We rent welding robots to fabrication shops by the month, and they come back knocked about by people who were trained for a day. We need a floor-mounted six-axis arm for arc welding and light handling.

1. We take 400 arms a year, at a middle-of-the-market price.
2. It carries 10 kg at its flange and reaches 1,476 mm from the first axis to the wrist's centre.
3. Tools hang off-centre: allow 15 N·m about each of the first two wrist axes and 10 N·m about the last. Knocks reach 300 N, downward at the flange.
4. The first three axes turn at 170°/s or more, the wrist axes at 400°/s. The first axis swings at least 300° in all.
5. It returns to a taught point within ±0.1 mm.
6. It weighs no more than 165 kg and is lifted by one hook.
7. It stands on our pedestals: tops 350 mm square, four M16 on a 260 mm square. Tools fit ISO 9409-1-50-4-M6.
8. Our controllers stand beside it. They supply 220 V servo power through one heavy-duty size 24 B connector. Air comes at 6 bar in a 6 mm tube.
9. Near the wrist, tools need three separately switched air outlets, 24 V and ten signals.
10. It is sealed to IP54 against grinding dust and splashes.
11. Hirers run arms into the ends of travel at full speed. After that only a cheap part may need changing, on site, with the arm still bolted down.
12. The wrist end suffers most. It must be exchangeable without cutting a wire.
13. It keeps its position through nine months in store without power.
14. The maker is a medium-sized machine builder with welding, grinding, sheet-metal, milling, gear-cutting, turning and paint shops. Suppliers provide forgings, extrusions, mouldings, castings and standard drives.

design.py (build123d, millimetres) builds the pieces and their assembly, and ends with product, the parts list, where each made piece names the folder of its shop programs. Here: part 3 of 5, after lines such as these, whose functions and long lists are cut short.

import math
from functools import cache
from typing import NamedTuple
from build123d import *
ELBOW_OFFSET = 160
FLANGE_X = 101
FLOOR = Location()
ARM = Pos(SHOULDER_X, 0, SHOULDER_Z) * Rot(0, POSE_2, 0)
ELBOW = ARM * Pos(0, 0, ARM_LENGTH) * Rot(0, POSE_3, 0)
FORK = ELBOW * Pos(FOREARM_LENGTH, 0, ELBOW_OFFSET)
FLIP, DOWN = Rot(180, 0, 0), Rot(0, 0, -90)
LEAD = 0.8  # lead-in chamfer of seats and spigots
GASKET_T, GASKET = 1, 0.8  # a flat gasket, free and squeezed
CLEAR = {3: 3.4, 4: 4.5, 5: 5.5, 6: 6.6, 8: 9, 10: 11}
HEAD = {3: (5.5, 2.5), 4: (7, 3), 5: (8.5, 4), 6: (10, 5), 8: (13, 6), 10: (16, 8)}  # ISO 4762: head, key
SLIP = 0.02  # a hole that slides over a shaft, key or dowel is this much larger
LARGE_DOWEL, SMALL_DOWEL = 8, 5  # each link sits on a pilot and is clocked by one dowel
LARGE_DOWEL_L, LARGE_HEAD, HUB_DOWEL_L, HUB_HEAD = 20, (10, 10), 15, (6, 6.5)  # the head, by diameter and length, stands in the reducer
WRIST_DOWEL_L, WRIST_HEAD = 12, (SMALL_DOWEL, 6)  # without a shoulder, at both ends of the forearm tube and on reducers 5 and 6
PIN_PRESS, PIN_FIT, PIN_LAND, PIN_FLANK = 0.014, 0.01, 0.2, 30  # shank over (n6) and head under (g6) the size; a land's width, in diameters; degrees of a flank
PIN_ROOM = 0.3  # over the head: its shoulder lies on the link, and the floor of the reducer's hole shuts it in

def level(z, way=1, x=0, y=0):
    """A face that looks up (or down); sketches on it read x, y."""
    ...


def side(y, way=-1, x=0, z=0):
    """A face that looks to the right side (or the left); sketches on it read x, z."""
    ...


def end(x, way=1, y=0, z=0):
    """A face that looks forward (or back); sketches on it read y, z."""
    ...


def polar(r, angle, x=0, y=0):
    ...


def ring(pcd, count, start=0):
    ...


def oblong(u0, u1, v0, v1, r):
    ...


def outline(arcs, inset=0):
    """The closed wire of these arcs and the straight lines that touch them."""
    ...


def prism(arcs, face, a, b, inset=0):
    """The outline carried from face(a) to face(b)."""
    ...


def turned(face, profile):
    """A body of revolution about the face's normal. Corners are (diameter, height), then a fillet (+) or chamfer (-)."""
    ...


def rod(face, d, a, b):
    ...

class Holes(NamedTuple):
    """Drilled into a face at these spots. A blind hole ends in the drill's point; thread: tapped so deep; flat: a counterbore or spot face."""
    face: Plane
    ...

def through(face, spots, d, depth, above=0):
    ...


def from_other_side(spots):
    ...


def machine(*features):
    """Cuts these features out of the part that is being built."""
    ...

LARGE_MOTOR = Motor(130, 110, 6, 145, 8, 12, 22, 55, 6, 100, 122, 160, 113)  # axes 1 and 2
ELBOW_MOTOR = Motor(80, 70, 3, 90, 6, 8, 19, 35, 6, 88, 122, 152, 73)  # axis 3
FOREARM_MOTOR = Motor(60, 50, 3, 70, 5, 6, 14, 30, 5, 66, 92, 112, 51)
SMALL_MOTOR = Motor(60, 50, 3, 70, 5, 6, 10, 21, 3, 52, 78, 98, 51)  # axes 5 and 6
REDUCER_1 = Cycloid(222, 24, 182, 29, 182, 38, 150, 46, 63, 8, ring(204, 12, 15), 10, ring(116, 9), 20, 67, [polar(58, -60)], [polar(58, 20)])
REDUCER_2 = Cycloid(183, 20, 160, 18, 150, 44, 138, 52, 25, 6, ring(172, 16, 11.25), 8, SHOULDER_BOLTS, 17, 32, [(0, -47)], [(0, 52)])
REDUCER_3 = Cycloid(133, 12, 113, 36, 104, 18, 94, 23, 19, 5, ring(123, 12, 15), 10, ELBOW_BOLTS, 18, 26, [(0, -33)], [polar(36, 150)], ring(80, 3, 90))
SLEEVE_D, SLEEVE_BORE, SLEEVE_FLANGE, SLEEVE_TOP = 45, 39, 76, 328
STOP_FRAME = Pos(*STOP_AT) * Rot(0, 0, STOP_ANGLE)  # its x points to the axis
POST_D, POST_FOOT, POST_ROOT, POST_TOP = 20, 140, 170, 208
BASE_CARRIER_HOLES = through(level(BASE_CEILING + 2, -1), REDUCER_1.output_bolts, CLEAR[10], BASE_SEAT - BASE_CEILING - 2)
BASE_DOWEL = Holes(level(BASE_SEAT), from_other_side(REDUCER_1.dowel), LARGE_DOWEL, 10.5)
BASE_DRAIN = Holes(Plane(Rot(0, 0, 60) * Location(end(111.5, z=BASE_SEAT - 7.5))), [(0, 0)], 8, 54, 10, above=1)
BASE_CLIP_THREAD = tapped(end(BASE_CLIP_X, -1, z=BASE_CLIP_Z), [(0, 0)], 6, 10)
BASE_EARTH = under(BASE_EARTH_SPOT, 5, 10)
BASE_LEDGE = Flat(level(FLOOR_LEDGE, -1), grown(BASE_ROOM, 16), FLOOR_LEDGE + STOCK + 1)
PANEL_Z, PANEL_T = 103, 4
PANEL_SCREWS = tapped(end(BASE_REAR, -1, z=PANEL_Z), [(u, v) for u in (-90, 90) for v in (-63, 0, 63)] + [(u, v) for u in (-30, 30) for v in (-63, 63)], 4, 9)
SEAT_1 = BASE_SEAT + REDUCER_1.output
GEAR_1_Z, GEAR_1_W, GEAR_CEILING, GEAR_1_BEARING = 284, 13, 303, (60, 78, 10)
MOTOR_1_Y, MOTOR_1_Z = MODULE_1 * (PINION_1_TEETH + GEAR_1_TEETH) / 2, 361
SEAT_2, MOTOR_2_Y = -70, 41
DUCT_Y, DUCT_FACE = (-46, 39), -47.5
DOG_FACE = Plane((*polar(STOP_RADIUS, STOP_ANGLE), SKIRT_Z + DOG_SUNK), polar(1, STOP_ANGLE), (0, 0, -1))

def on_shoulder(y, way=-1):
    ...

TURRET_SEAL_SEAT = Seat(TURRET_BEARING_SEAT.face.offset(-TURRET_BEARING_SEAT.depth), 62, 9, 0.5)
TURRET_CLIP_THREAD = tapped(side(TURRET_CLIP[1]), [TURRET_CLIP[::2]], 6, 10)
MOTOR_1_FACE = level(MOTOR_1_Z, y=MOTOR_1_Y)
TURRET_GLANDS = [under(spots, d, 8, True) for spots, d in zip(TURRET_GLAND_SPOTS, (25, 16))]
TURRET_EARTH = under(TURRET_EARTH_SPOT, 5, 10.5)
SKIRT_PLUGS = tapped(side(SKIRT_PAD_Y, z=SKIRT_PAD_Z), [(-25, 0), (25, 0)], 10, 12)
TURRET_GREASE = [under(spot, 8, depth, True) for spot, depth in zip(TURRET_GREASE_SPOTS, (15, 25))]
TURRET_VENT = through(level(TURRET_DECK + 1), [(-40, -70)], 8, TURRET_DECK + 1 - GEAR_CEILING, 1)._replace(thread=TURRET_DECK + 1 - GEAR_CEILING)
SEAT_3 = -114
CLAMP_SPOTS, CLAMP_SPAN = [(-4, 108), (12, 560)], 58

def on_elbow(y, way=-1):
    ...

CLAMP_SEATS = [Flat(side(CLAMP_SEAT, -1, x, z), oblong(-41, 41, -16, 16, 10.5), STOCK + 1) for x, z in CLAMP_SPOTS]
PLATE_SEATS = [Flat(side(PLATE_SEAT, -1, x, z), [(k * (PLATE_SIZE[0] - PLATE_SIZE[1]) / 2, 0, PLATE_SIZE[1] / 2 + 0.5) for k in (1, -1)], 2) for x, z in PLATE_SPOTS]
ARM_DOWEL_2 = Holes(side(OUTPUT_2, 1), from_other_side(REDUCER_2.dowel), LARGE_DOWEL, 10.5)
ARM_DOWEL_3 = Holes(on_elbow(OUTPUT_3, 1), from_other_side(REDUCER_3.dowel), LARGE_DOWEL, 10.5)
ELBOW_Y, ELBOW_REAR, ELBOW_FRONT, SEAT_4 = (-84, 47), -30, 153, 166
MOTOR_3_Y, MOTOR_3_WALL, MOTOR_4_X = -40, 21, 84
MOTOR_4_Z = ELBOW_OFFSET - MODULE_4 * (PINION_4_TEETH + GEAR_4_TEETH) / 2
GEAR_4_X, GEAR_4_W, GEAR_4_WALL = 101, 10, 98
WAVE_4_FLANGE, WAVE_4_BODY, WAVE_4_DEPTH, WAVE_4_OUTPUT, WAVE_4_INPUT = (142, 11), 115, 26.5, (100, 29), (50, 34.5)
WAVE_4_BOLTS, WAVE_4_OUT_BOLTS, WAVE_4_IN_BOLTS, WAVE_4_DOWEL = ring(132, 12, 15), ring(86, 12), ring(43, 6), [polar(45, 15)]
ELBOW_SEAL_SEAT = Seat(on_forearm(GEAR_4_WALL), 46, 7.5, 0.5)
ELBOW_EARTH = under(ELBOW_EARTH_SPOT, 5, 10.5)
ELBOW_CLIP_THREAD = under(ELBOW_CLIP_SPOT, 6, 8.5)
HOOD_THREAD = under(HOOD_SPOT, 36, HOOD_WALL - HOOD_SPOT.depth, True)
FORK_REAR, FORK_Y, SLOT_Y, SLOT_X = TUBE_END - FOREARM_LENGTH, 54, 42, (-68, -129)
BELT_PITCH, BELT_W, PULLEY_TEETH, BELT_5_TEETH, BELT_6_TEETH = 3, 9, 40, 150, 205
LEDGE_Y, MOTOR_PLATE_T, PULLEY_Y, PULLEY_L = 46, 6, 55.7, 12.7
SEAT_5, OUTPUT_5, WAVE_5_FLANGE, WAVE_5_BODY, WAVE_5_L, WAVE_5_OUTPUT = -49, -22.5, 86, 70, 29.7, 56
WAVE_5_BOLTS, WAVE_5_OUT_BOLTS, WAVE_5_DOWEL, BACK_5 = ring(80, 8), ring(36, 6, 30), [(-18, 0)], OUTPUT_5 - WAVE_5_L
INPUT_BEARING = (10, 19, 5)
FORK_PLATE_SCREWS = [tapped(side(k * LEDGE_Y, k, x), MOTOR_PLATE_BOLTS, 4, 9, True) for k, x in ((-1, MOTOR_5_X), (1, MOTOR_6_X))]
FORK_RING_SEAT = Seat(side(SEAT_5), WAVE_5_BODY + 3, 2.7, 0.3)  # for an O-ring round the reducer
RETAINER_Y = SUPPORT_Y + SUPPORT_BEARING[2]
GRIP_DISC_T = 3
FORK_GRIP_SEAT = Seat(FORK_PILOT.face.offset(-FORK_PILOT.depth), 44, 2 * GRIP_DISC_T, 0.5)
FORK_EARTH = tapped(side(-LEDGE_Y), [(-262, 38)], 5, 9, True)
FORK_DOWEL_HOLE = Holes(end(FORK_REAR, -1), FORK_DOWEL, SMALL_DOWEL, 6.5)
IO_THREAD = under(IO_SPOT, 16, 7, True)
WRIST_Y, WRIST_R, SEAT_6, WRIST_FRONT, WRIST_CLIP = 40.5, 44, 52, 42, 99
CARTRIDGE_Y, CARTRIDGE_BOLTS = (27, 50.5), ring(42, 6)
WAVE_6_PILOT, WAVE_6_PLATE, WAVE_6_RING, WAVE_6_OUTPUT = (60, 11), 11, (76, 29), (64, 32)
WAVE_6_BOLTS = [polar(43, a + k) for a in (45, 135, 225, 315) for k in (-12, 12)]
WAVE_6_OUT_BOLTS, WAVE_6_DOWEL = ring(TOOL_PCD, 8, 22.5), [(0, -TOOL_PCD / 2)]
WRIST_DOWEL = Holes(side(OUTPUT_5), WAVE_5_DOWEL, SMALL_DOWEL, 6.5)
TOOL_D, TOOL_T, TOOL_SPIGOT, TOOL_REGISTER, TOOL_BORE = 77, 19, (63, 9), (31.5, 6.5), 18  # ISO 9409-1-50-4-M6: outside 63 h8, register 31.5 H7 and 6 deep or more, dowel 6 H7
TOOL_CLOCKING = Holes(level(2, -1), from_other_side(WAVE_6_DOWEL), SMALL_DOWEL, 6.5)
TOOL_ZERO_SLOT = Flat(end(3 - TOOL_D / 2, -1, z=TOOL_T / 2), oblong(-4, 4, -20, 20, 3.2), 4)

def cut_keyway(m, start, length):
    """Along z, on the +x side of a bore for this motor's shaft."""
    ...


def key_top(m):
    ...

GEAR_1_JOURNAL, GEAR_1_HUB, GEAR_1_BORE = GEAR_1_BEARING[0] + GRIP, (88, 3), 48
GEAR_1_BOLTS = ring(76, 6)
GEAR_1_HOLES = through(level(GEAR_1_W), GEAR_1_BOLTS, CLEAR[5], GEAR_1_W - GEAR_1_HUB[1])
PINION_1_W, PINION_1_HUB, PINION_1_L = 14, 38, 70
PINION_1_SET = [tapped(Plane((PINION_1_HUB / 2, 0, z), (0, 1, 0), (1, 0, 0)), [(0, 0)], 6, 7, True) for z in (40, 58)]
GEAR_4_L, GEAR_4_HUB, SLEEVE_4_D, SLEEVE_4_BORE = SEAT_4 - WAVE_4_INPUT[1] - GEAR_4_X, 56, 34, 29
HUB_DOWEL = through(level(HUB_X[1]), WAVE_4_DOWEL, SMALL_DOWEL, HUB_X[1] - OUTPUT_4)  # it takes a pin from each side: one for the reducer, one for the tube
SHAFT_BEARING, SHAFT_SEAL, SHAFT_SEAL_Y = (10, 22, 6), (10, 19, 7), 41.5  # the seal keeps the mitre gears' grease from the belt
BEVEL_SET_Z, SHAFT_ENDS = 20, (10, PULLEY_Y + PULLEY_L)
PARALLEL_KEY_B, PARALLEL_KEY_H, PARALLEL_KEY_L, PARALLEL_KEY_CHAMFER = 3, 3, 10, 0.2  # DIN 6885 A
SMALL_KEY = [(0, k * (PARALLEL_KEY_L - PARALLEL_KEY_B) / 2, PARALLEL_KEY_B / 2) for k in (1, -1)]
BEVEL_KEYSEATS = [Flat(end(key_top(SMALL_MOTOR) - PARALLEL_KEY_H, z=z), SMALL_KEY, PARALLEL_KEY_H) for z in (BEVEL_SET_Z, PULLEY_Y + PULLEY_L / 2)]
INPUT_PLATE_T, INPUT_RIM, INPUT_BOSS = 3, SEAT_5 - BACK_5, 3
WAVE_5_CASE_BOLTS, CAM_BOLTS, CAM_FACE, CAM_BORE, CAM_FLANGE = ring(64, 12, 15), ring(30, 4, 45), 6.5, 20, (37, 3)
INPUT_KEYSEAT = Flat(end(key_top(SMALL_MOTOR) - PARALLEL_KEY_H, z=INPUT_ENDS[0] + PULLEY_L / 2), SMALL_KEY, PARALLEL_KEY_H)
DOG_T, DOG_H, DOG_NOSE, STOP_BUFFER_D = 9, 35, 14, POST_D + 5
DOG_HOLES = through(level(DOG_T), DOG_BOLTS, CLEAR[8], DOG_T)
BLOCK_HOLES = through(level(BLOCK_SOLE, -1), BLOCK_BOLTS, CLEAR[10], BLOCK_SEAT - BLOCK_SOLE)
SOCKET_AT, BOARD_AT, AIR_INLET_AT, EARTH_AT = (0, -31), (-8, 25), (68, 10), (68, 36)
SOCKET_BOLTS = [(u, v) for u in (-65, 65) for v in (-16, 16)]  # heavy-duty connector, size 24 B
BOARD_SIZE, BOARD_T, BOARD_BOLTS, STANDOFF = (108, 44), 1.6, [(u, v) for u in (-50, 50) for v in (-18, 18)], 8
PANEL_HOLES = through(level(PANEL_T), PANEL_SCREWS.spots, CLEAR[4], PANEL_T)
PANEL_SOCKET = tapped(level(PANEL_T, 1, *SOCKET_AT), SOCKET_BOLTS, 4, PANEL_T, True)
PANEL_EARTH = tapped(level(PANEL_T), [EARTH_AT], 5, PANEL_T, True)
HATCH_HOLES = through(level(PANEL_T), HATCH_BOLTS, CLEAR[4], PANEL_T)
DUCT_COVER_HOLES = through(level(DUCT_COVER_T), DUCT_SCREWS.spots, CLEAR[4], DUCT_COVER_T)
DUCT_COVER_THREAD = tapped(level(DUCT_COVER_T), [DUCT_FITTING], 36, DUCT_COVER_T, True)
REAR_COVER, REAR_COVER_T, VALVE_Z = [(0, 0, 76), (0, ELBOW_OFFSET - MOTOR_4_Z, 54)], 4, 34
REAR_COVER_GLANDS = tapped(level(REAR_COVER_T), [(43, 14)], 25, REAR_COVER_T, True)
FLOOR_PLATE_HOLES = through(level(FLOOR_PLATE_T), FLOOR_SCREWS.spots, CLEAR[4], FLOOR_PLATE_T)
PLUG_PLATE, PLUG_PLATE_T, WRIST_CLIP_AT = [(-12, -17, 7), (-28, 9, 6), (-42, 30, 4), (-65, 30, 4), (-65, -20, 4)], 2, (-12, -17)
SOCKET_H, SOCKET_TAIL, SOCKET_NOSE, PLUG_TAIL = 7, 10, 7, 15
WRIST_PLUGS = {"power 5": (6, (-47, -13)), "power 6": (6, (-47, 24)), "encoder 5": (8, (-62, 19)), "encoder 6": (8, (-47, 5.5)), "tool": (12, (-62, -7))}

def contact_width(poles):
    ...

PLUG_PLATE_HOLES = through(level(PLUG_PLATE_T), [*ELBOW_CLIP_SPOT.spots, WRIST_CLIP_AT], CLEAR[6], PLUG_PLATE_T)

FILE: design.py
# ---------------------------------------------------------------- bought: servo motors. The flange's face is z = 0, the shaft points to +z, the sockets to +x
POWER_SOCKET, ENCODER_SOCKET = Plane((76, 0, -69), (0, 0, 1), (1, 0, 0)), Plane((66, 32, -138), (0, 0, 1), (1, 0, 0))


def motor_section(m):
    """The frame behind the flange: square, its corners cut back for the screws."""
    half, notch = m.frame * 0.475, m.bolts()[0][0] - HEAD[m.screw][0] / 2 - 1.5
    with BuildSketch() as section:
        RectangleRounded(2 * half, 2 * notch, m.frame / 30)
        RectangleRounded(2 * notch, 2 * half, m.frame / 30)
        RegularPolygon(half * 1.05, 8, major_radius=False, rotation=22.5, mode=Mode.INTERSECT)
    return section.sketch


def ring_groove(face, bore):
    """For an O-ring of 2 mm cord."""
    add(turned(face, [(bore - 0.4, 0), (bore + 5.2, 0), (bore + 5.2, -1.5), (bore - 0.4, -1.5)]), mode=Mode.SUBTRACT)


RING_Z = 5  # how deep in its seat a pilot's O-ring lies


def pilot_groove(d, z=-RING_Z):
    """For an O-ring of 2 mm cord round a pilot."""
    add(turned(level(z), [(d - 3, -1.4), (d + 1, -1.4), (d + 1, 1.4), (d - 3, 1.4)]), mode=Mode.SUBTRACT)


def lead_socket(m, z):
    """The keyed socket of a small motor, with its plug."""
    add(prism(oblong(-8, 8, z - 7, z + 7, 2), end, m.frame * 0.4, m.frame * 0.475 + 8))


def make_motor_stator(m):
    with BuildPart() as stator:
        with BuildSketch():
            Rectangle(m.frame, m.frame)
            Circle(m.pcd / 2 + m.screw + 1, mode=Mode.INTERSECT)
        extrude(amount=-m.flange)
        extrude(Pos(0, 0, -m.flange) * motor_section(m), m.flange - m.stator)
        chamfer(stator.edges().group_by(Axis.Z)[0], 0.8)
        add(turned(Plane.XY, [(0, 0), (m.pilot, 0), (m.pilot, m.pilot_h, -0.5), (0, m.pilot_h)]))
        machine(through(Plane.XY, m.bolts(), CLEAR[m.screw], m.flange))
        add([rod(Plane.XY, m.shaft + 0.06, m.pilot_h, -m.stator), rod(Plane.XY, m.frame * 0.55 + 1, -m.flange - 4, 8 - m.stator)], mode=Mode.SUBTRACT)
        ring_groove(Plane.XY, m.seal)
        if m is LARGE_MOTOR:
            add([prism(oblong(-19, 19, -19, 19, 4), POWER_SOCKET.offset, -18, 0), rod(POWER_SOCKET, 28, 0, 12)])
    return stator.part


def make_motor_brake(m):
    with BuildPart() as brake:
        extrude(Pos(0, 0, -m.stator) * motor_section(m), m.stator - m.brake)
        chamfer(brake.edges().group_by(Axis.Z)[0], 0.8)
        add([rod(Plane.XY, m.shaft + 1, -m.stator, -m.brake), rod(Plane.XY, m.frame * 0.6 + 1, -m.stator - 5, -m.stator - 10)], mode=Mode.SUBTRACT)
        if m is not LARGE_MOTOR:
            lead_socket(m, -(m.stator + m.brake) / 2)
    return brake.part


def make_motor_encoder(m):
    with BuildPart() as encoder:
        if m is LARGE_MOTOR:
            extrude(Pos(0, 0, -m.brake) * motor_section(m), m.brake + 8 - m.encoder)
            chamfer(encoder.edges().group_by(Axis.Z)[0], 2)
            add(turned(Plane.XY, [(0, -m.brake), (104, -m.brake), (104, -m.encoder, 4), (0, -m.encoder)]))
            add([prism(oblong(-11, 11, -11, 11, 3), ENCODER_SOCKET.offset, -12, 0), rod(ENCODER_SOCKET, 16, 0, 8)])
        else:
            add(prism(oblong(-m.frame * 0.47, m.frame * 0.47, -m.frame * 0.47, m.frame * 0.47, m.frame * 0.15), level, -m.brake, -m.encoder))
            for u, v in m.bolts():
                add(rod(level(0, 1, u, v), HEAD[m.screw][0] + 3, -m.brake, -m.encoder), mode=Mode.SUBTRACT)
            lead_socket(m, -(m.brake + m.encoder) / 2)
        add(rod(Plane.XY, m.frame * 0.5, -m.brake, 6 - m.encoder), mode=Mode.SUBTRACT)
    return encoder.part


def make_motor_rotor(m):
    """Shaft, magnets, brake disc and code disc."""
    with BuildPart() as rotor:
        add(turned(Plane.XY, [(0, m.shaft_l), (m.shaft, m.shaft_l, -0.5), (m.shaft, -m.brake - 8), (0, -m.brake - 8)]))
        add([rod(Plane.XY, m.frame * 0.55, -m.flange - 4.1, 8.1 - m.stator), rod(Plane.XY, m.frame * 0.6, -m.stator - 5.5, -m.stator - 9.5),
            rod(Plane.XY, m.frame * 0.4, -m.brake - 6, -m.brake - 8)])
        add(prism([(0, m.shaft_l - m.key, m.key / 2), (0, m.pilot_h + m.key + 1, m.key / 2)], end, 0, key_top(m)))
    return rotor.part


class Plug(NamedTuple):
    thread: int
    depth: float
    d: float
    rise: float
    reach: float


POWER_PLUG, ENCODER_PLUG = Plug(28, 12, 34, 62, 42), Plug(16, 8, 17, 13, 26)


def make_plug(p):
    """An angled plug with its coupling nut: the socket's mouth is z = 0, the cable leaves toward +x."""
    bend = p.d * 0.6
    with BuildPart() as plug:
        add(turned(Plane.XY, [(p.thread, 0), (p.d + 5, 0, -1), (p.d + 5, p.depth + 8, -1), (p.d - 2, p.depth + 8), (p.d - 2, p.rise + 4), (0, p.rise + 4), (0, p.depth),
            (p.thread, p.depth)]))
        add(Solid.revolve(Face(level(p.rise + 4) * Wire.make_circle(p.d / 2 - 1)), 90, Axis((bend, 0, p.rise + 4), (0, 1, 0))))
        add(turned(end(bend, z=p.rise + 4 + bend), [(0, 0), (p.d - 2, 0), (p.d - 2, 3), (p.d + 2, 3), (p.d + 2, p.reach - bend, -2), (0, p.reach - bend)]))
        if p is POWER_PLUG:
            add(turned(Plane.XY, [(0, 34), (p.d + 3, 34, -1), (p.d + 3, 56, -1), (0, 56)]))
    return plug.part


# ---------------------------------------------------------------- bought: reducers. The seat of the case is z = 0, the output looks to +z
PORT_RING, WAVE_4_RING, WAVE_5_RING = 12, 67, 44


def output_threads(c):
    return Holes(level(c.output), c.output_bolts, c.output_screw, c.output_thread, c.output_thread, True)


def small_threads(c):
    return Holes(level(c.output), c.small_bolts, 6, 12, 12, True)


def make_cycloid_case(c):
    with BuildPart() as case:
        add(turned(Plane.XY, [(c.carrier_d + 0.1, -c.pilot_h), (c.pilot_d, -c.pilot_h, -1), (c.pilot_d, 0), (c.flange_d, 0), (c.flange_d, c.flange_h, -0.5),
            (c.nose_d, c.flange_h), (c.nose_d, c.nose_h, -1), (c.carrier_d + 0.1, c.nose_h),
                              (c.carrier_d + 0.1, 10), (c.carrier_d - 9.9, 10), (c.carrier_d - 9.9, -8), (c.carrier_d + 0.1, -8)]))
        machine(through(level(c.flange_h), c.case_bolts, CLEAR[c.case_screw], c.flange_h))
        pilot_groove(c.pilot_d)
    return case.part


def make_cycloid_carrier(c):
    """With its cranks, lobed discs and the inner races of its two main bearings."""
    with BuildPart() as carrier:
        add(turned(Plane.XY, [(c.bore, 2 - c.pilot_h), (c.carrier_d, 2 - c.pilot_h), (c.carrier_d, -8.05), (c.carrier_d - 10, -8.05), (c.carrier_d - 10, 10.05),
            (c.carrier_d, 10.05), (c.carrier_d, c.output, -0.5), (c.bore, c.output)]))
        machine(output_threads(c), small_threads(c), through(level(c.output), c.dowel, LARGE_HEAD[0] + SLIP, LARGE_HEAD[1] + PIN_ROOM))
        ring_groove(level(c.output), c.seal)
        for port in c.ports:
            machine(through(level(c.output), [port], 8, c.output + c.pilot_h))
            ring_groove(level(c.output, 1, *port), PORT_RING)
    return carrier.part


HUB_1_TOP = SEAT_1 - GEAR_1_Z - GEAR_1_HUB[1]
HUB_1_THREADS = Holes(level(HUB_1_TOP, -1), GEAR_1_BOLTS, 5, 12, 12, True)


def make_cycloid_hub():
    """The hollow input gear of axis 1."""
    with BuildPart() as hub:
        add(turned(Plane.XY, [(GEAR_1_BORE, HUB_1_TOP), (GEAR_1_HUB[0], HUB_1_TOP, -0.5), (GEAR_1_HUB[0], 1.9 - REDUCER_1.pilot_h),
            (REDUCER_1.bore - 0.06, 1.9 - REDUCER_1.pilot_h), (REDUCER_1.bore - 0.06, 20), (GEAR_1_BORE, 20)]))
        machine(HUB_1_THREADS)
    return hub.part


def input_set_screw(m, gap):
    return Holes(end(m.shaft / 2 + 8.5, z=m.shaft_l / 2 + 3 - gap), [(0, 0)], 6, 7, 7, True)


def make_cycloid_input(c, m, gap):
    """The input gear, bored and keyed for motor m, whose flange lies gap behind the seat."""
    start, tip = m.pilot_h + 2 - gap, m.shaft_l - gap
    with BuildPart() as gear:
        add(turned(Plane.XY, [(m.shaft + 0.02, start, -0.5), (m.shaft + 17, start, -0.5), (m.shaft + 17, tip + 4.5), (c.bore - 0.06, tip + 4.5),
            (c.bore - 0.06, c.output - 5, -1), (0, c.output - 5), (0, tip + 0.5), (m.shaft + 0.02, tip + 0.5)]))
        cut_keyway(m, start, tip - start)
        machine(input_set_screw(m, gap))
    return gear.part


WAVE_4_SHAFT = 44
WAVE_4_THREADS = Holes(level(WAVE_4_OUTPUT[1]), WAVE_4_OUT_BOLTS, 5, 8, 8, True)
WAVE_4_IN_THREADS = Holes(level(-WAVE_4_INPUT[1], -1), WAVE_4_IN_BOLTS, 3, 5, 5, True)


def make_wave_4_housing():
    top, bore = WAVE_4_OUTPUT[1] - 3, WAVE_4_OUTPUT[0] + 0.1
    with BuildPart() as housing:
        add(turned(Plane.XY, [(WAVE_4_SHAFT + 0.06, -WAVE_4_DEPTH), (WAVE_4_BODY, -WAVE_4_DEPTH, -0.8), (WAVE_4_BODY, 0), (WAVE_4_FLANGE[0], 0), WAVE_4_FLANGE,
            (WAVE_4_BODY, WAVE_4_FLANGE[1]), (WAVE_4_BODY, top, -0.8), (bore, top), (bore, 2), (WAVE_4_SHAFT + 0.06, 2)]))
        machine(through(level(WAVE_4_FLANGE[1]), WAVE_4_BOLTS, CLEAR[5], WAVE_4_FLANGE[1]))
        pilot_groove(WAVE_4_BODY)
    return housing.part


def make_wave_4_output():
    with BuildPart() as output:
        add(turned(Plane.XY, [(WAVE_4_SHAFT + 0.9, 2.1), (WAVE_4_OUTPUT[0], 2.1), (*WAVE_4_OUTPUT, -0.5), (WAVE_4_SHAFT + 0.9, WAVE_4_OUTPUT[1])]))
        machine(WAVE_4_THREADS, through(WAVE_4_THREADS.face, WAVE_4_DOWEL, HUB_HEAD[0] + SLIP, HUB_HEAD[1] + PIN_ROOM))
        ring_groove(WAVE_4_THREADS.face, WAVE_4_RING)
    return output.part


def make_wave_4_input():
    bore, low = SLEEVE_4_D + 2, -WAVE_4_INPUT[1]
    with BuildPart() as shaft:
        add(turned(Plane.XY, [(bore, low), (WAVE_4_INPUT[0], low, -0.3), (WAVE_4_INPUT[0], -WAVE_4_DEPTH - 0.1), (WAVE_4_SHAFT, -WAVE_4_DEPTH - 0.1),
            (WAVE_4_SHAFT, WAVE_4_OUTPUT[1] - 2), (bore, WAVE_4_OUTPUT[1] - 2)]))
        machine(WAVE_4_IN_THREADS)
    return shaft.part


WAVE_5_CASE_L, CAM_D, CAM_T = 22, 49.5, 6.3
WAVE_5_THREADS = Holes(level(WAVE_5_L), WAVE_5_OUT_BOLTS, 5, 9, 9, True)
WAVE_5_HOLES = through(level(WAVE_5_CASE_L), WAVE_5_CASE_BOLTS, CLEAR[3], WAVE_5_CASE_L)
CAM_THREADS = Holes(level(CAM_FACE, -1), CAM_BOLTS, 3, CAM_T, CAM_T, True)


def make_wave_5_housing():
    with BuildPart() as housing:
        add(turned(Plane.XY, [(CAM_D + 2, 0), (WAVE_5_BODY, 0, -0.3), (WAVE_5_BODY, WAVE_5_CASE_L, -0.8), (WAVE_5_OUTPUT + 0.1, WAVE_5_CASE_L),
            (WAVE_5_OUTPUT + 0.1, CAM_FACE - 0.1), (CAM_D + 2, CAM_FACE - 0.1)]))
        machine(WAVE_5_HOLES)
    return housing.part


def make_wave_5_output():
    """The flexible cup with the inner ring of the crossed roller bearing."""
    with BuildPart() as output:
        add(turned(Plane.XY, [(CAM_D + 0.1, CAM_FACE), (WAVE_5_OUTPUT, CAM_FACE), (WAVE_5_OUTPUT, WAVE_5_L, -0.3), (16, WAVE_5_L), (16, 18), (CAM_D + 0.1, 18)]))
        machine(WAVE_5_THREADS, through(WAVE_5_THREADS.face, from_other_side(WAVE_5_DOWEL), SMALL_DOWEL + SLIP, 7))
        ring_groove(WAVE_5_THREADS.face, WAVE_5_RING)
    return output.part


def make_wave_5_input():
    """The cam with its bearing."""
    with BuildPart() as cam:
        add(turned(Plane.XY, [(CAM_BORE, CAM_FACE, -0.3), (CAM_D, CAM_FACE), (CAM_D, CAM_FACE + CAM_T), (CAM_BORE, CAM_FACE + CAM_T)]))
        machine(CAM_THREADS)
    return cam.part


WAVE_6_THREADS = Holes(level(WAVE_6_OUTPUT[1]), WAVE_6_OUT_BOLTS, 4, 7, 7, True)


def make_wave_6_housing():
    with BuildPart() as housing:
        with BuildSketch():
            Rectangle(2 * WRIST_Y, 2 * WRIST_FRONT)
            Circle(WRIST_CLIP / 2, mode=Mode.INTERSECT)
        extrude(amount=WAVE_6_PLATE)
        chamfer(housing.edges().group_by(Axis.Z)[-1], 1)
        add(turned(Plane.XY, [(0, -WAVE_6_PILOT[1]), (WAVE_6_PILOT[0], -WAVE_6_PILOT[1], -0.8), (WAVE_6_PILOT[0], 0), (WAVE_6_RING[0] + 1, 1),
            (WAVE_6_RING[0] + 1, 18, -0.5), (0, 18)]))
        add([rod(Plane.XY, 14.06, -WAVE_6_PILOT[1], 2), rod(Plane.XY, WAVE_6_OUTPUT[0] + 0.1, 2, 18)], mode=Mode.SUBTRACT)
        machine(through(level(WAVE_6_PLATE), WAVE_6_BOLTS, CLEAR[4], WAVE_6_PLATE))
        pilot_groove(WAVE_6_PILOT[0])
    return housing.part


def make_wave_6_bearing():
    """Outer ring of the crossed roller bearing."""
    with BuildPart() as outer:
        add(turned(Plane.XY, [(WAVE_6_OUTPUT[0] + 0.1, 18), (WAVE_6_RING[0], 18), (*WAVE_6_RING, -0.5), (WAVE_6_OUTPUT[0] + 0.1, WAVE_6_RING[1])]))
        add(Pos(0, 0, 14) * TOOL_ZERO_SLOT.tool(), mode=Mode.SUBTRACT)
    return outer.part


def make_wave_6_output():
    with BuildPart() as output:
        add(turned(Plane.XY, [(44, 2.1), (WAVE_6_OUTPUT[0], 2.1), (*WAVE_6_OUTPUT, -0.3), (0, WAVE_6_OUTPUT[1]), (0, 12), (44, 12)]))
        machine(WAVE_6_THREADS, through(WAVE_6_THREADS.face, WAVE_6_DOWEL, SMALL_DOWEL + SLIP, 7))
    return output.part


def make_wave_6_input():
    """The cam with its bearing, on a keyed input shaft of 10 mm."""
    collar, tip = CARTRIDGE_Y[0] - SEAT_6, SHAFT_ENDS[0] - SEAT_6
    with BuildPart() as generator:
        add(turned(Plane.XY, [(0, 11), (43.5, 11), (43.5, 2.1), (14, 2.1), (14, collar), (10, collar), (10, tip, -0.5), (0, tip)]))
        add(Pos(0, 0, BEVEL_SET_Z - SEAT_6) * prism(SMALL_KEY, end, 0, key_top(SMALL_MOTOR)))
    return generator.part


# ---------------------------------------------------------------- bought: belts, pulleys, mitre gears, bearings and seals
PULLEY_R = PULLEY_TEETH * BELT_PITCH / math.tau
PULLEY_SET = Holes(end(PULLEY_R, z=PULLEY_L / 2), [(0, 0)], 4, PULLEY_R - 4, PULLEY_R - 4, True)


def make_pulley():
    """HTD 3M, flanged, without a hub."""
    tip, flange = PULLEY_R - 0.38, 1.2
    with BuildPart() as pulley:
        with BuildSketch(level(flange)):
            Circle(tip)
            with PolarLocations(tip + 0.2, PULLEY_TEETH):
                SlotOverall(3, 2, mode=Mode.SUBTRACT)
        extrude(amount=PULLEY_L - 2 * flange)
        add([rod(Plane.XY, 42, 0, flange), rod(Plane.XY, 42, PULLEY_L - flange, PULLEY_L)])
        Hole(SMALL_MOTOR.shaft / 2 + 0.01)
        cut_keyway(SMALL_MOTOR, 0, PULLEY_L)
        machine(PULLEY_SET)
    return pulley.part


def make_belt(teeth):
    """HTD 3M round two equal pulleys: one at the origin, one toward -x; a tooth lies on +x."""
    span, turn = (teeth - PULLEY_TEETH) * BELT_PITCH / 2, math.pi * PULLEY_R

    def on_pitch_line(s, out):
        s = (s + turn / 2) % (teeth * BELT_PITCH)
        way = 1 if s < turn + span else -1
        s -= 0 if way > 0 else turn + span
        x, y = polar(PULLEY_R + out, math.degrees(min(s, turn) / PULLEY_R) - 90)
        return way * (x - max(s - turn, 0)) - (0 if way > 0 else span), way * y

    tooth = [(-1.0, -0.36), (-0.75, -1.05), (-0.35, -1.5), (0.35, -1.5), (0.75, -1.05), (1.0, -0.36)]
    inside = Wire.make_polygon([on_pitch_line(k * BELT_PITCH + s, out) for k in range(teeth) for s, out in tooth])
    with BuildPart() as belt:
        extrude(Face(outline([(0, 0, PULLEY_R + 0.8), (-span, 0, PULLEY_R + 0.8)]), [inside]), BELT_W / 2, both=True)
    return belt.part


MITRE_MODULE, MITRE_TEETH, MITRE_HUB = 1.25, 20, 20.4
MITRE_SET = Holes(end(MITRE_HUB / 2, z=BEVEL_SET_Z), [(0, 0)], 4, 5, 5, True)


def make_mitre_gear():
    """The apex of its cones is the origin; a tooth lies on +x."""
    pitch, cone = math.pi / 4, MITRE_MODULE * MITRE_TEETH / math.sqrt(2)
    base = math.asin(math.sin(pitch) * math.cos(math.radians(20)))
    involute = lambda c: math.acos(math.cos(c) / math.cos(base)) / math.sin(base) - math.acos(math.tan(base) / math.tan(c)) if c > base else 0
    half = lambda c: math.degrees((math.pi / 2 - 0.1) / MITRE_TEETH + involute(pitch) - involute(c))
    cones = [pitch + math.atan(k * MITRE_MODULE / cone) for k in (-1.25, -0.8, -0.35, 0.1, 0.55, 1)]
    teeth = lambda z: Wire.make_polygon([(*polar(z * math.tan(c), 360 * k / MITRE_TEETH + way * half(c)), z) for k in range(MITRE_TEETH) for way in (-1, 1)
        for c in cones[::-way]])
    at = lambda along, out: ((along + out) * math.sqrt(2), (along - out) / math.sqrt(2))
    bore = SHAFT_BEARING[0] + 0.02
    with BuildPart() as gear:
        add(Solid.make_loft([teeth(7), teeth(16)], ruled=True))
        add(turned(Plane.XY, [(bore, at(12, -2)[1]), at(12, -2), at(12, 2), at(cone, 2), at(cone, -2.5), (bore, at(cone, -2.5)[1])]), mode=Mode.INTERSECT)
        add(turned(Plane.XY, [(bore, 13), (MITRE_HUB, 13), (MITRE_HUB, CARTRIDGE_Y[0] - 2), (13.5, CARTRIDGE_Y[0] - 2), (13.5, CARTRIDGE_Y[0]), (bore, CARTRIDGE_Y[0])]))
        cut_keyway(SMALL_MOTOR, 0, CARTRIDGE_Y[0])
        machine(MITRE_SET)
    return gear.part


def make_bearing_ring(size, outer):
    bore, outside, width = size
    gap = (bore + 0.3 * (outside - bore) + 0.2, bore + 0.3 * (outside - bore) + 0.3)
    with BuildPart() as race:
        add(turned(Plane.XY, [(gap[1], 0), (outside, 0, -0.3), (outside, width, -0.3), (gap[1], width)] if outer else [(bore, 0), (gap[0], 0), (gap[0], width),
            (bore, width)]))
    return race.part


def make_lip_seal(shaft, outside, width):
    """The air side lies on z = 0."""
    at = lambda a, b: (shaft + a * (outside - shaft), b * width)
    with BuildPart() as seal:
        add(turned(Plane.XY, [at(0.93, 0), at(1, 0.1), at(1, 0.9), at(0.93, 1), at(0.74, 1), at(0.72, 0.28), at(0.32, 0.28), at(0.36, 0.9), at(0.22, 0.95), at(0, 0.78),
            at(0, 0.66), at(0.2, 0.28), at(0.22, 0)]))
    return seal.part


@cache
def make_o_ring(bore):
    with BuildPart() as seal:
        Torus(bore / 2 + 1, 1)
    return seal.part


# ---------------------------------------------------------------- bought: fittings and screws
CONDUIT_D, CONDUIT_GRIP, FITTING_H, CLAMP_FOOT, CLAMP_RISE = 34, 20, 24, 8, 19


def hexagon(across, a, b):
    with BuildPart() as prism_:
        with BuildSketch(level(a)):
            RegularPolygon(across / 2, 6, major_radius=False)
        extrude(amount=b - a)
    return prism_.part


def make_conduit_fitting():
    with BuildPart() as fitting:
        add(turned(Plane.XY, [(30, -5), (36, -5), (36, 0), (45, 0), (45, 4.5), (40, 4.5), (40, 8), (45, 8), (45, 19, -1.5), (39, 19), (39, FITTING_H, -1),
            (CONDUIT_D + 0.4, FITTING_H), (CONDUIT_D + 0.4, 8), (30, 8)]))
        add(hexagon(42, 4.5, 8) - rod(Plane.XY, 38, 0, 9))
        machine(through(level(19), ring(48, 12), 5, 11))
    return fitting.part


def make_conduit_grip():
    """The fitting's split strain relief, closed on the bundle of leads."""
    with BuildPart() as grip:
        add(turned(Plane.XY, [(30, -5), (30, 8), (CONDUIT_GRIP, 8, -1), (CONDUIT_GRIP, -5, -1)]))
    return grip.part


def make_conduit_clamp():
    """A saddle; the conduit runs along y."""
    with BuildPart() as clamp:
        extrude(Face(outline([(CLAMP_SPAN / 2, 0, 8), (-CLAMP_SPAN / 2, 0, 8)])), CLAMP_FOOT)
        add(prism([(20, 1, 1), (0, CLAMP_RISE, 22.5), (-20, 1, 1)], side, -13, 13) & Solid.make_box(60, 40, 60, Plane((-30, -20, 0))))
        add(rod(side(0, z=CLAMP_RISE), CONDUIT_D + 0.4, -14, 14), mode=Mode.SUBTRACT)
        machine(through(level(CLAMP_FOOT), [(k * CLAMP_SPAN / 2, 0) for k in (-1, 1)], CLEAR[5], CLAMP_FOOT))
    return clamp.part


TWIN_LEADS = [(-4, 7), (4.5, 5)]  # place and diameter


def make_gland(d, *leads):
    """Split, so that it closes round finished leads after their plugs have passed its hole. The split is left out"""
    with BuildPart() as gland:
        add(turned(Plane.XY, [(0, -7), (d, -7), (d, 0), (d + 1, 0), (d + 1, 1.3 * d, 0.18 * d), (0, 1.3 * d)]))
        add([hexagon(d + 4, 0, 5), hexagon(d + 4, 10, 0.95 * d)])
        machine(*[through(level(1.3 * d), [(u, 0)], lead, 1.3 * d + 7) for u, lead in leads])
    return gland.part


def make_air_fitting():
    with BuildPart() as fitting:
        add([turned(Plane.XY, [(0, -10), (7, -10), (7, -7), (8, -7), (8, 13), (7, 13), (7, 16), (0, 16)]), hexagon(10, 0, 3)])
        Hole(2)
    return fitting.part


def make_air_inlet():
    with BuildPart() as union:
        add([turned(Plane.XY, [(0, -18), (12, -18), (12, -10), (14, -10), (14, 0), (13, 0), (13, 12), (0, 12)]), hexagon(17, 0, 5)])
        Hole(3)
    return union.part


def make_silencer():
    with BuildPart() as silencer:
        add([rod(Plane.XY, 5, -REAR_COVER_T, 0), hexagon(8, 0, 4)])
        Hole(1.25)
    return silencer.part


SOCKET_FLANGE, SOCKET_BACK = 6, 14


def make_main_socket():
    """Six module places: two of three 40 A contacts each, a double one of twenty 16 A contacts, and a double one of 42 for signals."""
    pins = [(3.5, x, 10 * j) for x in (-37, -22) for j in (-1, 0, 1)] + [(2.5, 7 * i - 10.5, 6 * j) for i in range(4) for j in range(-2, 3)]
    pins += [(1.6, 4.4 * i + 18.5, 4.2 * j) for i in range(6) for j in range(-3, 4)]
    with BuildPart() as socket:
        add([prism(oblong(-70, 70, -21.5, 21.5, 4), level, 0, SOCKET_FLANGE), prism(oblong(-58.5, 58.5, -20, 20, 5), level, SOCKET_FLANGE, 24),
            prism(oblong(-55, 55, -17, 17, 2), level, -SOCKET_BACK, 0)])
        add(prism(oblong(-54.5, 54.5, -16, 16, 3), level, 10, 24), mode=Mode.SUBTRACT)
        add([rod(level(0, 1, x, y), d, 10, 20) for d, x, y in pins])
        machine(through(level(SOCKET_FLANGE), SOCKET_BOLTS, CLEAR[4], SOCKET_FLANGE))
    return socket.part


IO_TAIL = 7


def make_tool_socket():
    """M12 A, 12 poles, IEC 61076-2-101."""
    with BuildPart() as socket:
        add([hexagon(18, 0, 4), rod(Plane.XY, IO_THREAD.d, -IO_TAIL, 0)])
        add(turned(Plane.XY, [(8.4, -5), (12, -5), (12, 4), (8.4, 4)]), mode=Mode.SUBTRACT)
        machine(through(level(4), ring(6.3, 9, 30) + ring(2.4, 3, 90), 0.8, 6))
    return socket.part


def make_standoff(d, length, stud):
    with BuildPart() as standoff:
        add([hexagon(HEAD[d][0], 0, length), rod(Plane.XY, d, -stud, 0)])
        machine(through(level(length), [(0, 0)], d, 2 * d))
    return standoff.part


CLIP_T, CLIP_POST, CLIP_STUD, LOCK_WASHER = 2, 40, 8, (5.1, 9.2, 1.2)
# Each clamp closes to about 0.6 under the tightest circle round its leads (28.6, 15.6, and 20.5 in the conduit's grips), which squeezes its rubber lining by a fifth.
HARNESS_CLIP, WRIST_CLIP_BORE, CLIP_TAB = 28, 15, 9


def make_harness_clip(bore):
    """The screw is at the origin; the bundle runs along x."""
    loop = end(0, y=bore / 2 + CLIP_TAB, z=bore / 2 + CLIP_T)
    with BuildPart() as clip:
        add([prism(oblong(-7.5, 7.5, -7.5, loop.origin.Y + 3, 3), level, 0, CLIP_T), rod(loop, bore + 2 * CLIP_T - 0.4, -7, 7)])
        add(rod(loop, bore, -8, 8), mode=Mode.SUBTRACT)
        machine(through(level(CLIP_T), [(0, 0)], CLEAR[6], CLIP_T))
    return clip.part


@cache
def make_harness_socket(poles):
    """It snaps into the plug plate from the front; the plate's rear face is z = 0."""
    half, side_ = contact_width(poles) / 2, SOCKET_H / 2
    with BuildPart() as socket:
        add([prism(oblong(-half, half, -side_, side_, 0.3), level, -SOCKET_TAIL, SOCKET_NOSE), prism(oblong(-half - 3, half + 3, -2, 2, 0.3), level, -PLUG_PLATE_T - 1.5, -PLUG_PLATE_T)])
        with BuildSketch(side(-2, 1)):
            Polygon((half, -SOCKET_NOSE), (half + 1.4, -SOCKET_NOSE), (half + 2.4, -0.5), (half + 2.4, 0), (half + 1.8, 0), (half + 1.8, 1.5), (half + 1.1, 1.5), (half + 0.8, -SOCKET_NOSE + 1.2),
                (half, -SOCKET_NOSE + 1.2), align=None)
            mirror(about=Plane.YZ)
        extrude(amount=4)
        add(prism(oblong(-half + 0.8, half - 0.8, 0.8 - side_, side_ - 0.8, 0.3), level, 0, SOCKET_NOSE), mode=Mode.SUBTRACT)
        add(prism([(side_ - 0.2, SOCKET_NOSE - 0.3, 0.1), (side_ - 0.2, SOCKET_NOSE - 2.9, 0.1), (side_ + 0.5, SOCKET_NOSE - 2.9, 0.1)], end, -1.5, 1.5))
    return socket.part


@cache
def make_harness_plug(poles):
    """Polarised; its latch hooks behind the socket's catch."""
    half, side_ = contact_width(poles) / 2, SOCKET_H / 2
    with BuildPart() as plug:
        add([prism(oblong(-half, half, -side_, side_, 0.3), level, SOCKET_NOSE, PLUG_TAIL), prism(oblong(-half + 0.85, half - 0.85, 0.85 - side_, side_ - 0.85, 0.3), level, 0.5, SOCKET_NOSE)])
        with BuildSketch(end(-2)):
            Polygon((side_, PLUG_TAIL - 1.5), (side_ + 0.7, PLUG_TAIL - 1.5), (side_ + 0.7, SOCKET_NOSE - 3), (side_ + 0.05, SOCKET_NOSE - 3), (side_ + 0.8, SOCKET_NOSE - 5.5),
                (side_ + 1.5, SOCKET_NOSE - 5.5), (side_ + 1.5, PLUG_TAIL), (side_, PLUG_TAIL), align=None)
        extrude(amount=4)
    return plug.part


def make_lock_washer():
    with BuildPart() as washer:
        add(rod(Plane.XY, LOCK_WASHER[1], 0, LOCK_WASHER[2]))
        Hole(LOCK_WASHER[0] / 2)
        Box(LOCK_WASHER[1], 0.3, 5, align=(Align.MIN, Align.CENTER, Align.CENTER), mode=Mode.SUBTRACT)
    return washer.part


TERMINAL_T, BARREL, BARREL_D, BARREL_END = 0.8, Plane((5, 0, 0), (0, 1, 0), (1, 0, 1)), 4.6, 10


def make_ring_terminal():
    """Its tongue lies toward +x, bent up by 45 degrees."""
    mouth = BARREL.shift_origin(BARREL.from_local_coords((0, BARREL_D / 2)))
    with BuildPart() as terminal:
        add([rod(Plane.XY, 9.5, 0, TERMINAL_T), prism(oblong(0, BARREL.origin.X, -2, 2, 0.1), level, 0, TERMINAL_T)])
        add([prism(oblong(-1.5, 1.5, 0.02, TERMINAL_T, 0.1), BARREL.offset, 0, 6), rod(mouth, BARREL_D, 5, BARREL_END)])
        add([rod(Plane.XY, 5.3, 0, TERMINAL_T), rod(mouth, 3, 6, BARREL_END)], mode=Mode.SUBTRACT)
    return terminal.part


MANIFOLD_THREADS = Holes(end(0, -1), [(-13, 0), (13, 0)], 4, 10, 10, True)
MANIFOLD_L, VALVE_PITCH = 66, 11


def make_manifold():
    """Supply port and the valves' socket at the side, an outlet for each valve in front, the exhaust behind."""
    with BuildPart() as manifold:
        add([prism(oblong(-20, 20, -6, 6, 1), end, 0, MANIFOLD_L), prism(oblong(24, 36, -4, 4, 1), side, -19, -24)])
        machine(through(end(0, -1), [(0, 0)], 4, 12))
        machine(MANIFOLD_THREADS, through(end(MANIFOLD_L), [(k * 8, 0) for k in (-1, 0, 1)], 4, 12), through(side(-20, x=50), [(0, 0)], 6, 12))
    return manifold.part


def make_valve():
    with BuildPart() as valve:
        add([prism(oblong(-5, 5, 0, 16, 1), end, 4, 38), prism(oblong(-4.8, 4.8, 0, 20, 1), end, 38, 62)])
    return valve.part


def make_nut(d):
    across, height = {5: (8, 4.7), 6: (10, 5.2)}[d]  # ISO 4032
    with BuildPart() as nut:
        add(hexagon(across, 0, height))
        Hole(d / 2)
    return nut.part


@cache
def make_diamond_pin(d, length, head):
    """The round shank stands on z = 0; the head's two lands look along y."""
    across, shank = head[0] - PIN_FIT, length - head[1]
    land, slope = PIN_LAND * across / 2, math.tan(math.radians(PIN_FLANK))
    tip = math.sqrt((across / 2) ** 2 - land**2) + land / slope
    with BuildPart() as pin:
        add(turned(Plane.XY, [(0, 0), (d + PIN_PRESS, 0, -0.5), (d + PIN_PRESS, shank), (across, shank), (across, length, -LEAD), (0, length)]))
        with BuildSketch(level(shank)):
            Circle(across)
            Polygon((tip * slope, 0), (0, tip), (-tip * slope, 0), (0, -tip), align=None, mode=Mode.SUBTRACT)
        extrude(amount=head[1], mode=Mode.SUBTRACT)
    return pin.part


def make_parallel_key():
    with BuildPart() as key:
        with BuildSketch():
            SlotOverall(PARALLEL_KEY_L, PARALLEL_KEY_B)
        extrude(amount=PARALLEL_KEY_H)
        chamfer(key.faces().sort_by(Axis.Z)[0].edges() + key.faces().sort_by(Axis.Z)[-1].edges(), PARALLEL_KEY_CHAMFER)
    return key.part


def make_buffer():
    """A length of polyurethane tube, stretched over the stop post."""
    with BuildPart() as buffer:
        add(turned(Plane.XY, [(POST_D - 1, POST_ROOT), (STOP_BUFFER_D, POST_ROOT), (STOP_BUFFER_D, POST_TOP), (POST_D - 1, POST_TOP)]))
    return buffer.part


@cache
def make_screw(d, length):
    head, key = HEAD[d]
    with BuildPart() as screw:
        add(turned(Plane.XY, [(0, -length), (d, -length, -0.08 * d), (d, 0), (head, 0), (head, d, -0.1 * d), (0, d)]))
        add(hexagon(key, 0.45 * d, d), mode=Mode.SUBTRACT)
    return screw.part


@cache
def make_set_screw(d, length):
    with BuildPart() as screw:
        add(turned(Plane.XY, [(0, -length), (d, -length, -0.1 * d), (d, 0), (0, 0)]))
        add(hexagon(d / 2, -0.39 * min(d, length), 0), mode=Mode.SUBTRACT)
    return screw.part


# ---------------------------------------------------------------- where the pieces sit
def at(frame, face):
    return frame * Location(face)


def on(frame, *holes, lift=0):
    return [frame * place for group in holes for place in group.places(lift)]


def radial(frame, *holes, lift=0):
    """The places of these holes, each with its x pointing away from the middle of its face."""
    return [frame * place * Rot(0, 0, math.degrees(math.atan2(v, u))) for group in holes for place, (u, v) in zip(group.places(lift), group.spots)]


def point(frame, *xyz):
    return [round(v, 3) for v in (frame * Pos(*xyz)).position]


def way(frame, *xyz):
    return [round(v, 6) for v in ((frame * Pos(*xyz)).position - frame.position).normalized()]


ON_GASKET, UNDER_COVER = Pos(0, 0, GASKET), Pos(0, 0, -GASKET)

PANEL_AT, FLOOR_PLATE_AT = at(FLOOR, PANEL_SCREWS.face) * ON_GASKET, at(FLOOR, BASE_LEDGE.face) * ON_GASKET
HATCH_AT = PANEL_AT * Pos(*BOARD_AT, PANEL_T) * ON_GASKET
BOARD_ON = HATCH_AT * FLIP
PLUG_PLATE_AT = at(ELBOW, ELBOW_CLIP_THREAD.face) * Pos(0, 0, CLIP_POST)
CLIP_POSTS_AT = [*on(ELBOW, ELBOW_CLIP_THREAD), PLUG_PLATE_AT * Pos(*WRIST_CLIP_AT, PLUG_PLATE_T)]
CLIPS_AT = [*on(FLOOR, BASE_CLIP_THREAD, TURRET_CLIP_THREAD), CLIP_POSTS_AT[2] * Pos(0, 0, CLIP_POST)]
# the latches of the plate's two columns look away from each other
WRIST_PLUGS_AT = {name: PLUG_PLATE_AT * Pos(*spot, PLUG_PLATE_T) * Rot(0, 0, 90 if spot[0] < -55 else -90) for name, (_, spot) in WRIST_PLUGS.items()}
EARTHS_AT = [PANEL_AT * Pos(*EARTH_AT) * FLIP, *on(FLOOR, BASE_EARTH, TURRET_EARTH), *on(ELBOW, ELBOW_EARTH), *on(FORK, FORK_EARTH)]
EARTH_BODIES, TERMINAL_ANGLES = ["base", "base", "turret", "elbow", "forearm"], [[180], [180], [90], [170, 90], [200]]
TERMINALS_AT = [place * Pos(0, 0, k * TERMINAL_T) * Rot(0, 0, angle) for place, angles in zip(EARTHS_AT, TERMINAL_ANGLES) for k, angle in enumerate(angles)]
WASHERS_AT = [place * Pos(0, 0, len(angles) * TERMINAL_T) for place, angles in zip(EARTHS_AT, TERMINAL_ANGLES)]
SOCKET_ON = PANEL_AT * Pos(*SOCKET_AT, PANEL_T)
REDUCER_1_AT, GEAR_1_AT = at(FLOOR, level(SEAT_1, -1)), Pos(0, 0, GEAR_1_Z)
REDUCER_2_AT, CARRIER_2_AT = at(FLOOR, on_shoulder(SEAT_2)), at(ARM, side(SEAT_2))
REDUCER_3_AT, CARRIER_3_AT = at(ELBOW, side(SEAT_3)), at(ARM, on_elbow(SEAT_3))
GAP_2, GAP_3 = MOTOR_2_Y - SEAT_2, MOTOR_3_Y - SEAT_3
DOG_AT = at(FLOOR, DOG_FACE)
DUCT_COVER_AT, ENTRY_AT = at(FLOOR, side(DUCT_FACE)) * ON_GASKET, ELBOW * Pos(0, -GASKET, 0)
FOREARM = ELBOW * Pos(0, 0, ELBOW_OFFSET)
AXIS_4, AXIS_5, AXIS_6 = at(FOREARM, end(0)), at(FORK, side(0, 1)), at(FORK, end(0))
WAVE_4_AT, WAVE_5_AT, WAVE_6_AT = AXIS_4 * Pos(0, 0, SEAT_4), AXIS_5 * Pos(0, 0, BACK_5), AXIS_6 * Pos(0, 0, SEAT_6)
REAR_COVER_AT, MANIFOLD_AT = at(FOREARM, end(ELBOW_REAR, -1)) * ON_GASKET, FOREARM * Pos(ELBOW_REAR - GASKET, 0, VALVE_Z)
TOOL_AT = AXIS_6 * Pos(0, 0, FLANGE_X - TOOL_T)
COVERS_AT = [at(FORK, side(k * FORK_Y, k)) * ON_GASKET for k in (-1, 1)]
GRIP_DISCS_AT = [at(FORK, end(FORK_GRIP_SEAT.face.origin.X + k * GRIP_DISC_T)) for k in (1, 0)]
CLAMPS_AT = [at(ARM, seat.face) for seat in CLAMP_SEATS]
ARM_PLATES_AT = [at(ARM, seat.face) for seat in PLATE_SEATS]
MOTOR_PLATES_AT = [at(FORK, holes.face) for holes in FORK_PLATE_SCREWS]
FITTINGS_AT = on(DUCT_COVER_AT, DUCT_COVER_THREAD) + on(ENTRY_AT, HOOD_THREAD)
GLANDS_AT = on(FLOOR, *TURRET_GLANDS) + on(REAR_COVER_AT, REAR_COVER_GLANDS)

# Each rotor is turned so that its key, and the teeth that it carries, lie right.
ROTORS_AT = [at(FLOOR, MOTOR_1_FACE) * FLIP * Rot(0, 0, 90), at(FLOOR, on_shoulder(MOTOR_2_Y)), at(ELBOW, side(MOTOR_3_Y)), at(ELBOW, end(MOTOR_4_X, z=MOTOR_4_Z)) * DOWN,
             MOTOR_PLATES_AT[0], MOTOR_PLATES_AT[1] * Rot(0, 0, 180 / PULLEY_TEETH)]
MOTORS_AT = [place * Rot(0, 0, angle) for place, angle in zip(ROTORS_AT[:4] + MOTOR_PLATES_AT, (90, -90, 180, -90, 180, 180))]
POWER_PLUGS_AT = [at(place, POWER_SOCKET) * Rot(0, 0, angle) for place, angle in zip(MOTORS_AT, (0, 115))]
ENCODER_PLUGS_AT = [at(place, ENCODER_SOCKET) for place in MOTORS_AT[:2]]
PINION_1_AT = Pos(0, MOTOR_1_Y, GEAR_1_Z) * DOWN
GEAR_4_AT, PINION_4_AT = AXIS_4 * Pos(0, 0, GEAR_4_X) * DOWN, ROTORS_AT[3] * Pos(0, 0, GEAR_4_X - MOTOR_4_X)
HALF_TOOTH = Rot(0, 0, 180 / MITRE_TEETH)
MITRES_AT = [AXIS_5, AXIS_6 * HALF_TOOTH]
PULLEYS_AT = [place for k, rotor in zip((-1, 1), ROTORS_AT[4:]) for place in (rotor * Pos(0, 0, PULLEY_Y - LEDGE_Y), at(FORK, side(k * PULLEY_Y, k)))]
SHAFT_BEARINGS_AT = [AXIS_5 * Pos(0, 0, y) for y in (CARTRIDGE_Y[0], CARTRIDGE_Y[1] - SHAFT_BEARING[2])]
RETAINER_AT = AXIS_5 * Pos(0, 0, RETAINER_Y)
SEAL_1, SEAL_4 = (SLEEVE_D, TURRET_SEAL_SEAT.d, 8), (SLEEVE_4_D, ELBOW_SEAL_SEAT.d, 7)
KEYS_AT = [at(AXIS_5, seat.face) * DOWN for seat in BEVEL_KEYSEATS] + [at(WAVE_5_AT, INPUT_KEYSEAT.face) * DOWN]
INPUT_BEARINGS_AT = [WAVE_5_AT * Pos(0, 0, z) for z in (INPUT_BOSS - INPUT_BEARING[2], WAVE_5_L)]
# pressed half their length into base, upper arm, fork, wrist body, tool flange and forearm hub
CARRIER_DOWELS_AT = radial(FLOOR, BASE_DOWEL, lift=LARGE_HEAD[1] - LARGE_DOWEL_L) + radial(ARM, ARM_DOWEL_2, ARM_DOWEL_3, lift=LARGE_HEAD[1] - LARGE_DOWEL_L)
WRIST_DOWELS_AT = [place for frame, hole in ((FORK, FORK_DOWEL_HOLE), (FORK, WRIST_DOWEL), (TOOL_AT, TOOL_CLOCKING), (AXIS_4, HUB_DOWEL))
    for place in radial(frame, hole, lift=WRIST_HEAD[1] - WRIST_DOWEL_L)]
HUB_DOWEL_AT = radial(AXIS_4, HUB_DOWEL, lift=HUB_DOWEL_L - HUB_HEAD[1] - HUB_DOWEL.depth)[0] * FLIP  # its head is in the reducer
SUNK = 0.75  # an O-ring's middle below the face that it seals
CARRIERS = [("base", REDUCER_1, REDUCER_1_AT), ("arm", REDUCER_2, CARRIER_2_AT), ("arm", REDUCER_3, CARRIER_3_AT)]

# O-rings of 2 mm cord, squeezed by a quarter: body, bore, place
O_RINGS = {
    **{f"carrier {k + 1}": (body, c.seal, place * Pos(0, 0, c.output - SUNK)) for k, (body, c, place) in enumerate(CARRIERS)},
    **{f"port {k + 1}": (body, PORT_RING, place * Pos(*c.ports[0], c.output - SUNK)) for k, (body, c, place) in enumerate(CARRIERS)},
    **{f"case {k + 1}": (body, d - 3, place * Pos(0, 0, z)) for k, (body, d, place, z) in enumerate((
        ("turret", REDUCER_1.pilot_d, REDUCER_1_AT, -RING_Z), ("turret", REDUCER_2.pilot_d, REDUCER_2_AT, -RING_Z), ("elbow", REDUCER_3.pilot_d, REDUCER_3_AT, -RING_Z),
        ("elbow", WAVE_4_BODY, WAVE_4_AT, -RING_Z), ("forearm", FORK_RING_SEAT.d, WAVE_5_AT, INPUT_RIM + FORK_RING_SEAT.depth / 2), ("wrist", WAVE_6_PILOT[0], WAVE_6_AT, -RING_Z)))},
    **{f"motor {k + 1}": (body, m.seal, MOTORS_AT[k] * Pos(0, 0, -SUNK))
        for k, (body, m) in enumerate((("turret", LARGE_MOTOR), ("turret", LARGE_MOTOR), ("elbow", ELBOW_MOTOR), ("elbow", FOREARM_MOTOR)))},
    "output 4": ("forearm", WAVE_4_RING, WAVE_4_AT * Pos(0, 0, WAVE_4_OUTPUT[1] - SUNK)),
    "output 5": ("wrist", WAVE_5_RING, WAVE_5_AT * Pos(0, 0, WAVE_5_L - SUNK)),
}


def plug_places(poles):
    return [WRIST_PLUGS_AT[name] for name, (count, _) in WRIST_PLUGS.items() if count == poles]


def ring_places(bore):
    return [place for _, size, place in O_RINGS.values() if size == bore]


def ring_name(key):
    bore = O_RINGS[key][1]
    return f"O-ring {bore}x2-{[k for k, ring_ in O_RINGS.items() if ring_[1] == bore].index(key) + 1}"


class Screws(NamedTuple):
    body: str
    d: int
    length: int
    places: list
    kind: str = "Screw"

    def piece(self):
        return f"{self.kind} M{self.d}x{self.length}"


def case_screws(place, c):
    return [place * Pos(u, v, c.flange_h) for u, v in c.case_bolts]


def motor_screws(place, m):
    return [place * Pos(u, v, -m.flange) * FLIP for u, v in m.bolts()]


def set_screws(body, d, length, places, sunk):
    """Their tips lie so far under the mouths of their holes."""
    return Screws(body, d, length, [place * Pos(0, 0, length - sunk) for place in places], "Set screw")


def plugs(body, d, places):
    return set_screws(body, d, d, places, d)


ON_KEY = key_top(SMALL_MOTOR)  # the keys carry the torque; the set screws bear on them and hold the hubs in place
# All screws but the earth screws go in with medium thread lock, which also seals the plugs and the threads that run through a wall.
# The metal joints of stop block, hub, tube, fork, input plate and bevel cartridge get flange sealant.
SCREWS = {
    "carrier 1": Screws("base", 10, 40, on(FLOOR, BASE_CARRIER_HOLES)),
    "stop block": Screws("base", 10, 35, on(STOP_FRAME, BLOCK_HOLES)),
    "panel": Screws("base", 4, 12, on(PANEL_AT, PANEL_HOLES)),
    "floor plate": Screws("base", 4, 12, on(FLOOR_PLATE_AT, FLOOR_PLATE_HOLES)),
    "hatch": Screws("base", 4, 10, on(HATCH_AT, HATCH_HOLES)),
    "drain 1": plugs("base", 8, on(FLOOR, BASE_DRAIN)),
    "socket": Screws("base", 4, 10, on(PANEL_AT, PANEL_SOCKET, lift=SOCKET_FLANGE)),
    "board": Screws("base", 3, 6, [BOARD_ON * Pos(u, v, STANDOFF + BOARD_T) for u, v in BOARD_BOLTS]),
    **{f"{body} clip": Screws(body, 6, 10, [place * Pos(0, 0, CLIP_T)]) for body, place in zip(("base", "turret", "elbow"), CLIPS_AT)},
    "plug plate": Screws("elbow", 6, 10, on(PLUG_PLATE_AT, PLUG_PLATE_HOLES)[:2]),
    "earth": Screws("base", 5, 12, on(PANEL_AT, PANEL_EARTH)),
    **{f"{body} earth": Screws(body, 5, 10, [place * Pos(0, 0, LOCK_WASHER[2])]) for body, place in zip(EARTH_BODIES[1:], WASHERS_AT[1:])},
    "case 1": Screws("turret", 8, 40, case_screws(REDUCER_1_AT, REDUCER_1)),
    "dog": Screws("turret", 8, 25, on(DOG_AT, DOG_HOLES)),
    "motor 1": Screws("turret", 8, 25, motor_screws(MOTORS_AT[0], LARGE_MOTOR)),
    "motor 2": Screws("turret", 8, 25, motor_screws(MOTORS_AT[1], LARGE_MOTOR)),
    "case 2": Screws("turret", 6, 35, case_screws(REDUCER_2_AT, REDUCER_2)),
    "duct cover": Screws("turret", 4, 12, on(DUCT_COVER_AT, DUCT_COVER_HOLES)),
    "skirt": plugs("turret", 10, on(FLOOR, SKIRT_PLUGS)),
    "grease 1": plugs("turret", 8, on(FLOOR, TURRET_GREASE[0])),
    "grease 2": plugs("turret", 8, on(FLOOR, TURRET_GREASE[1], TURRET_VENT)),
    "centre gear": Screws("gear 1", 5, 20, on(GEAR_1_AT, GEAR_1_HOLES)),
    "pinion 1": set_screws("rotor 1", 6, 6, on(PINION_1_AT, *PINION_1_SET), PINION_1_HUB / 2 - key_top(LARGE_MOTOR)),
    "input 2": set_screws("rotor 2", 6, 6, on(REDUCER_2_AT, input_set_screw(LARGE_MOTOR, GAP_2)), 6),
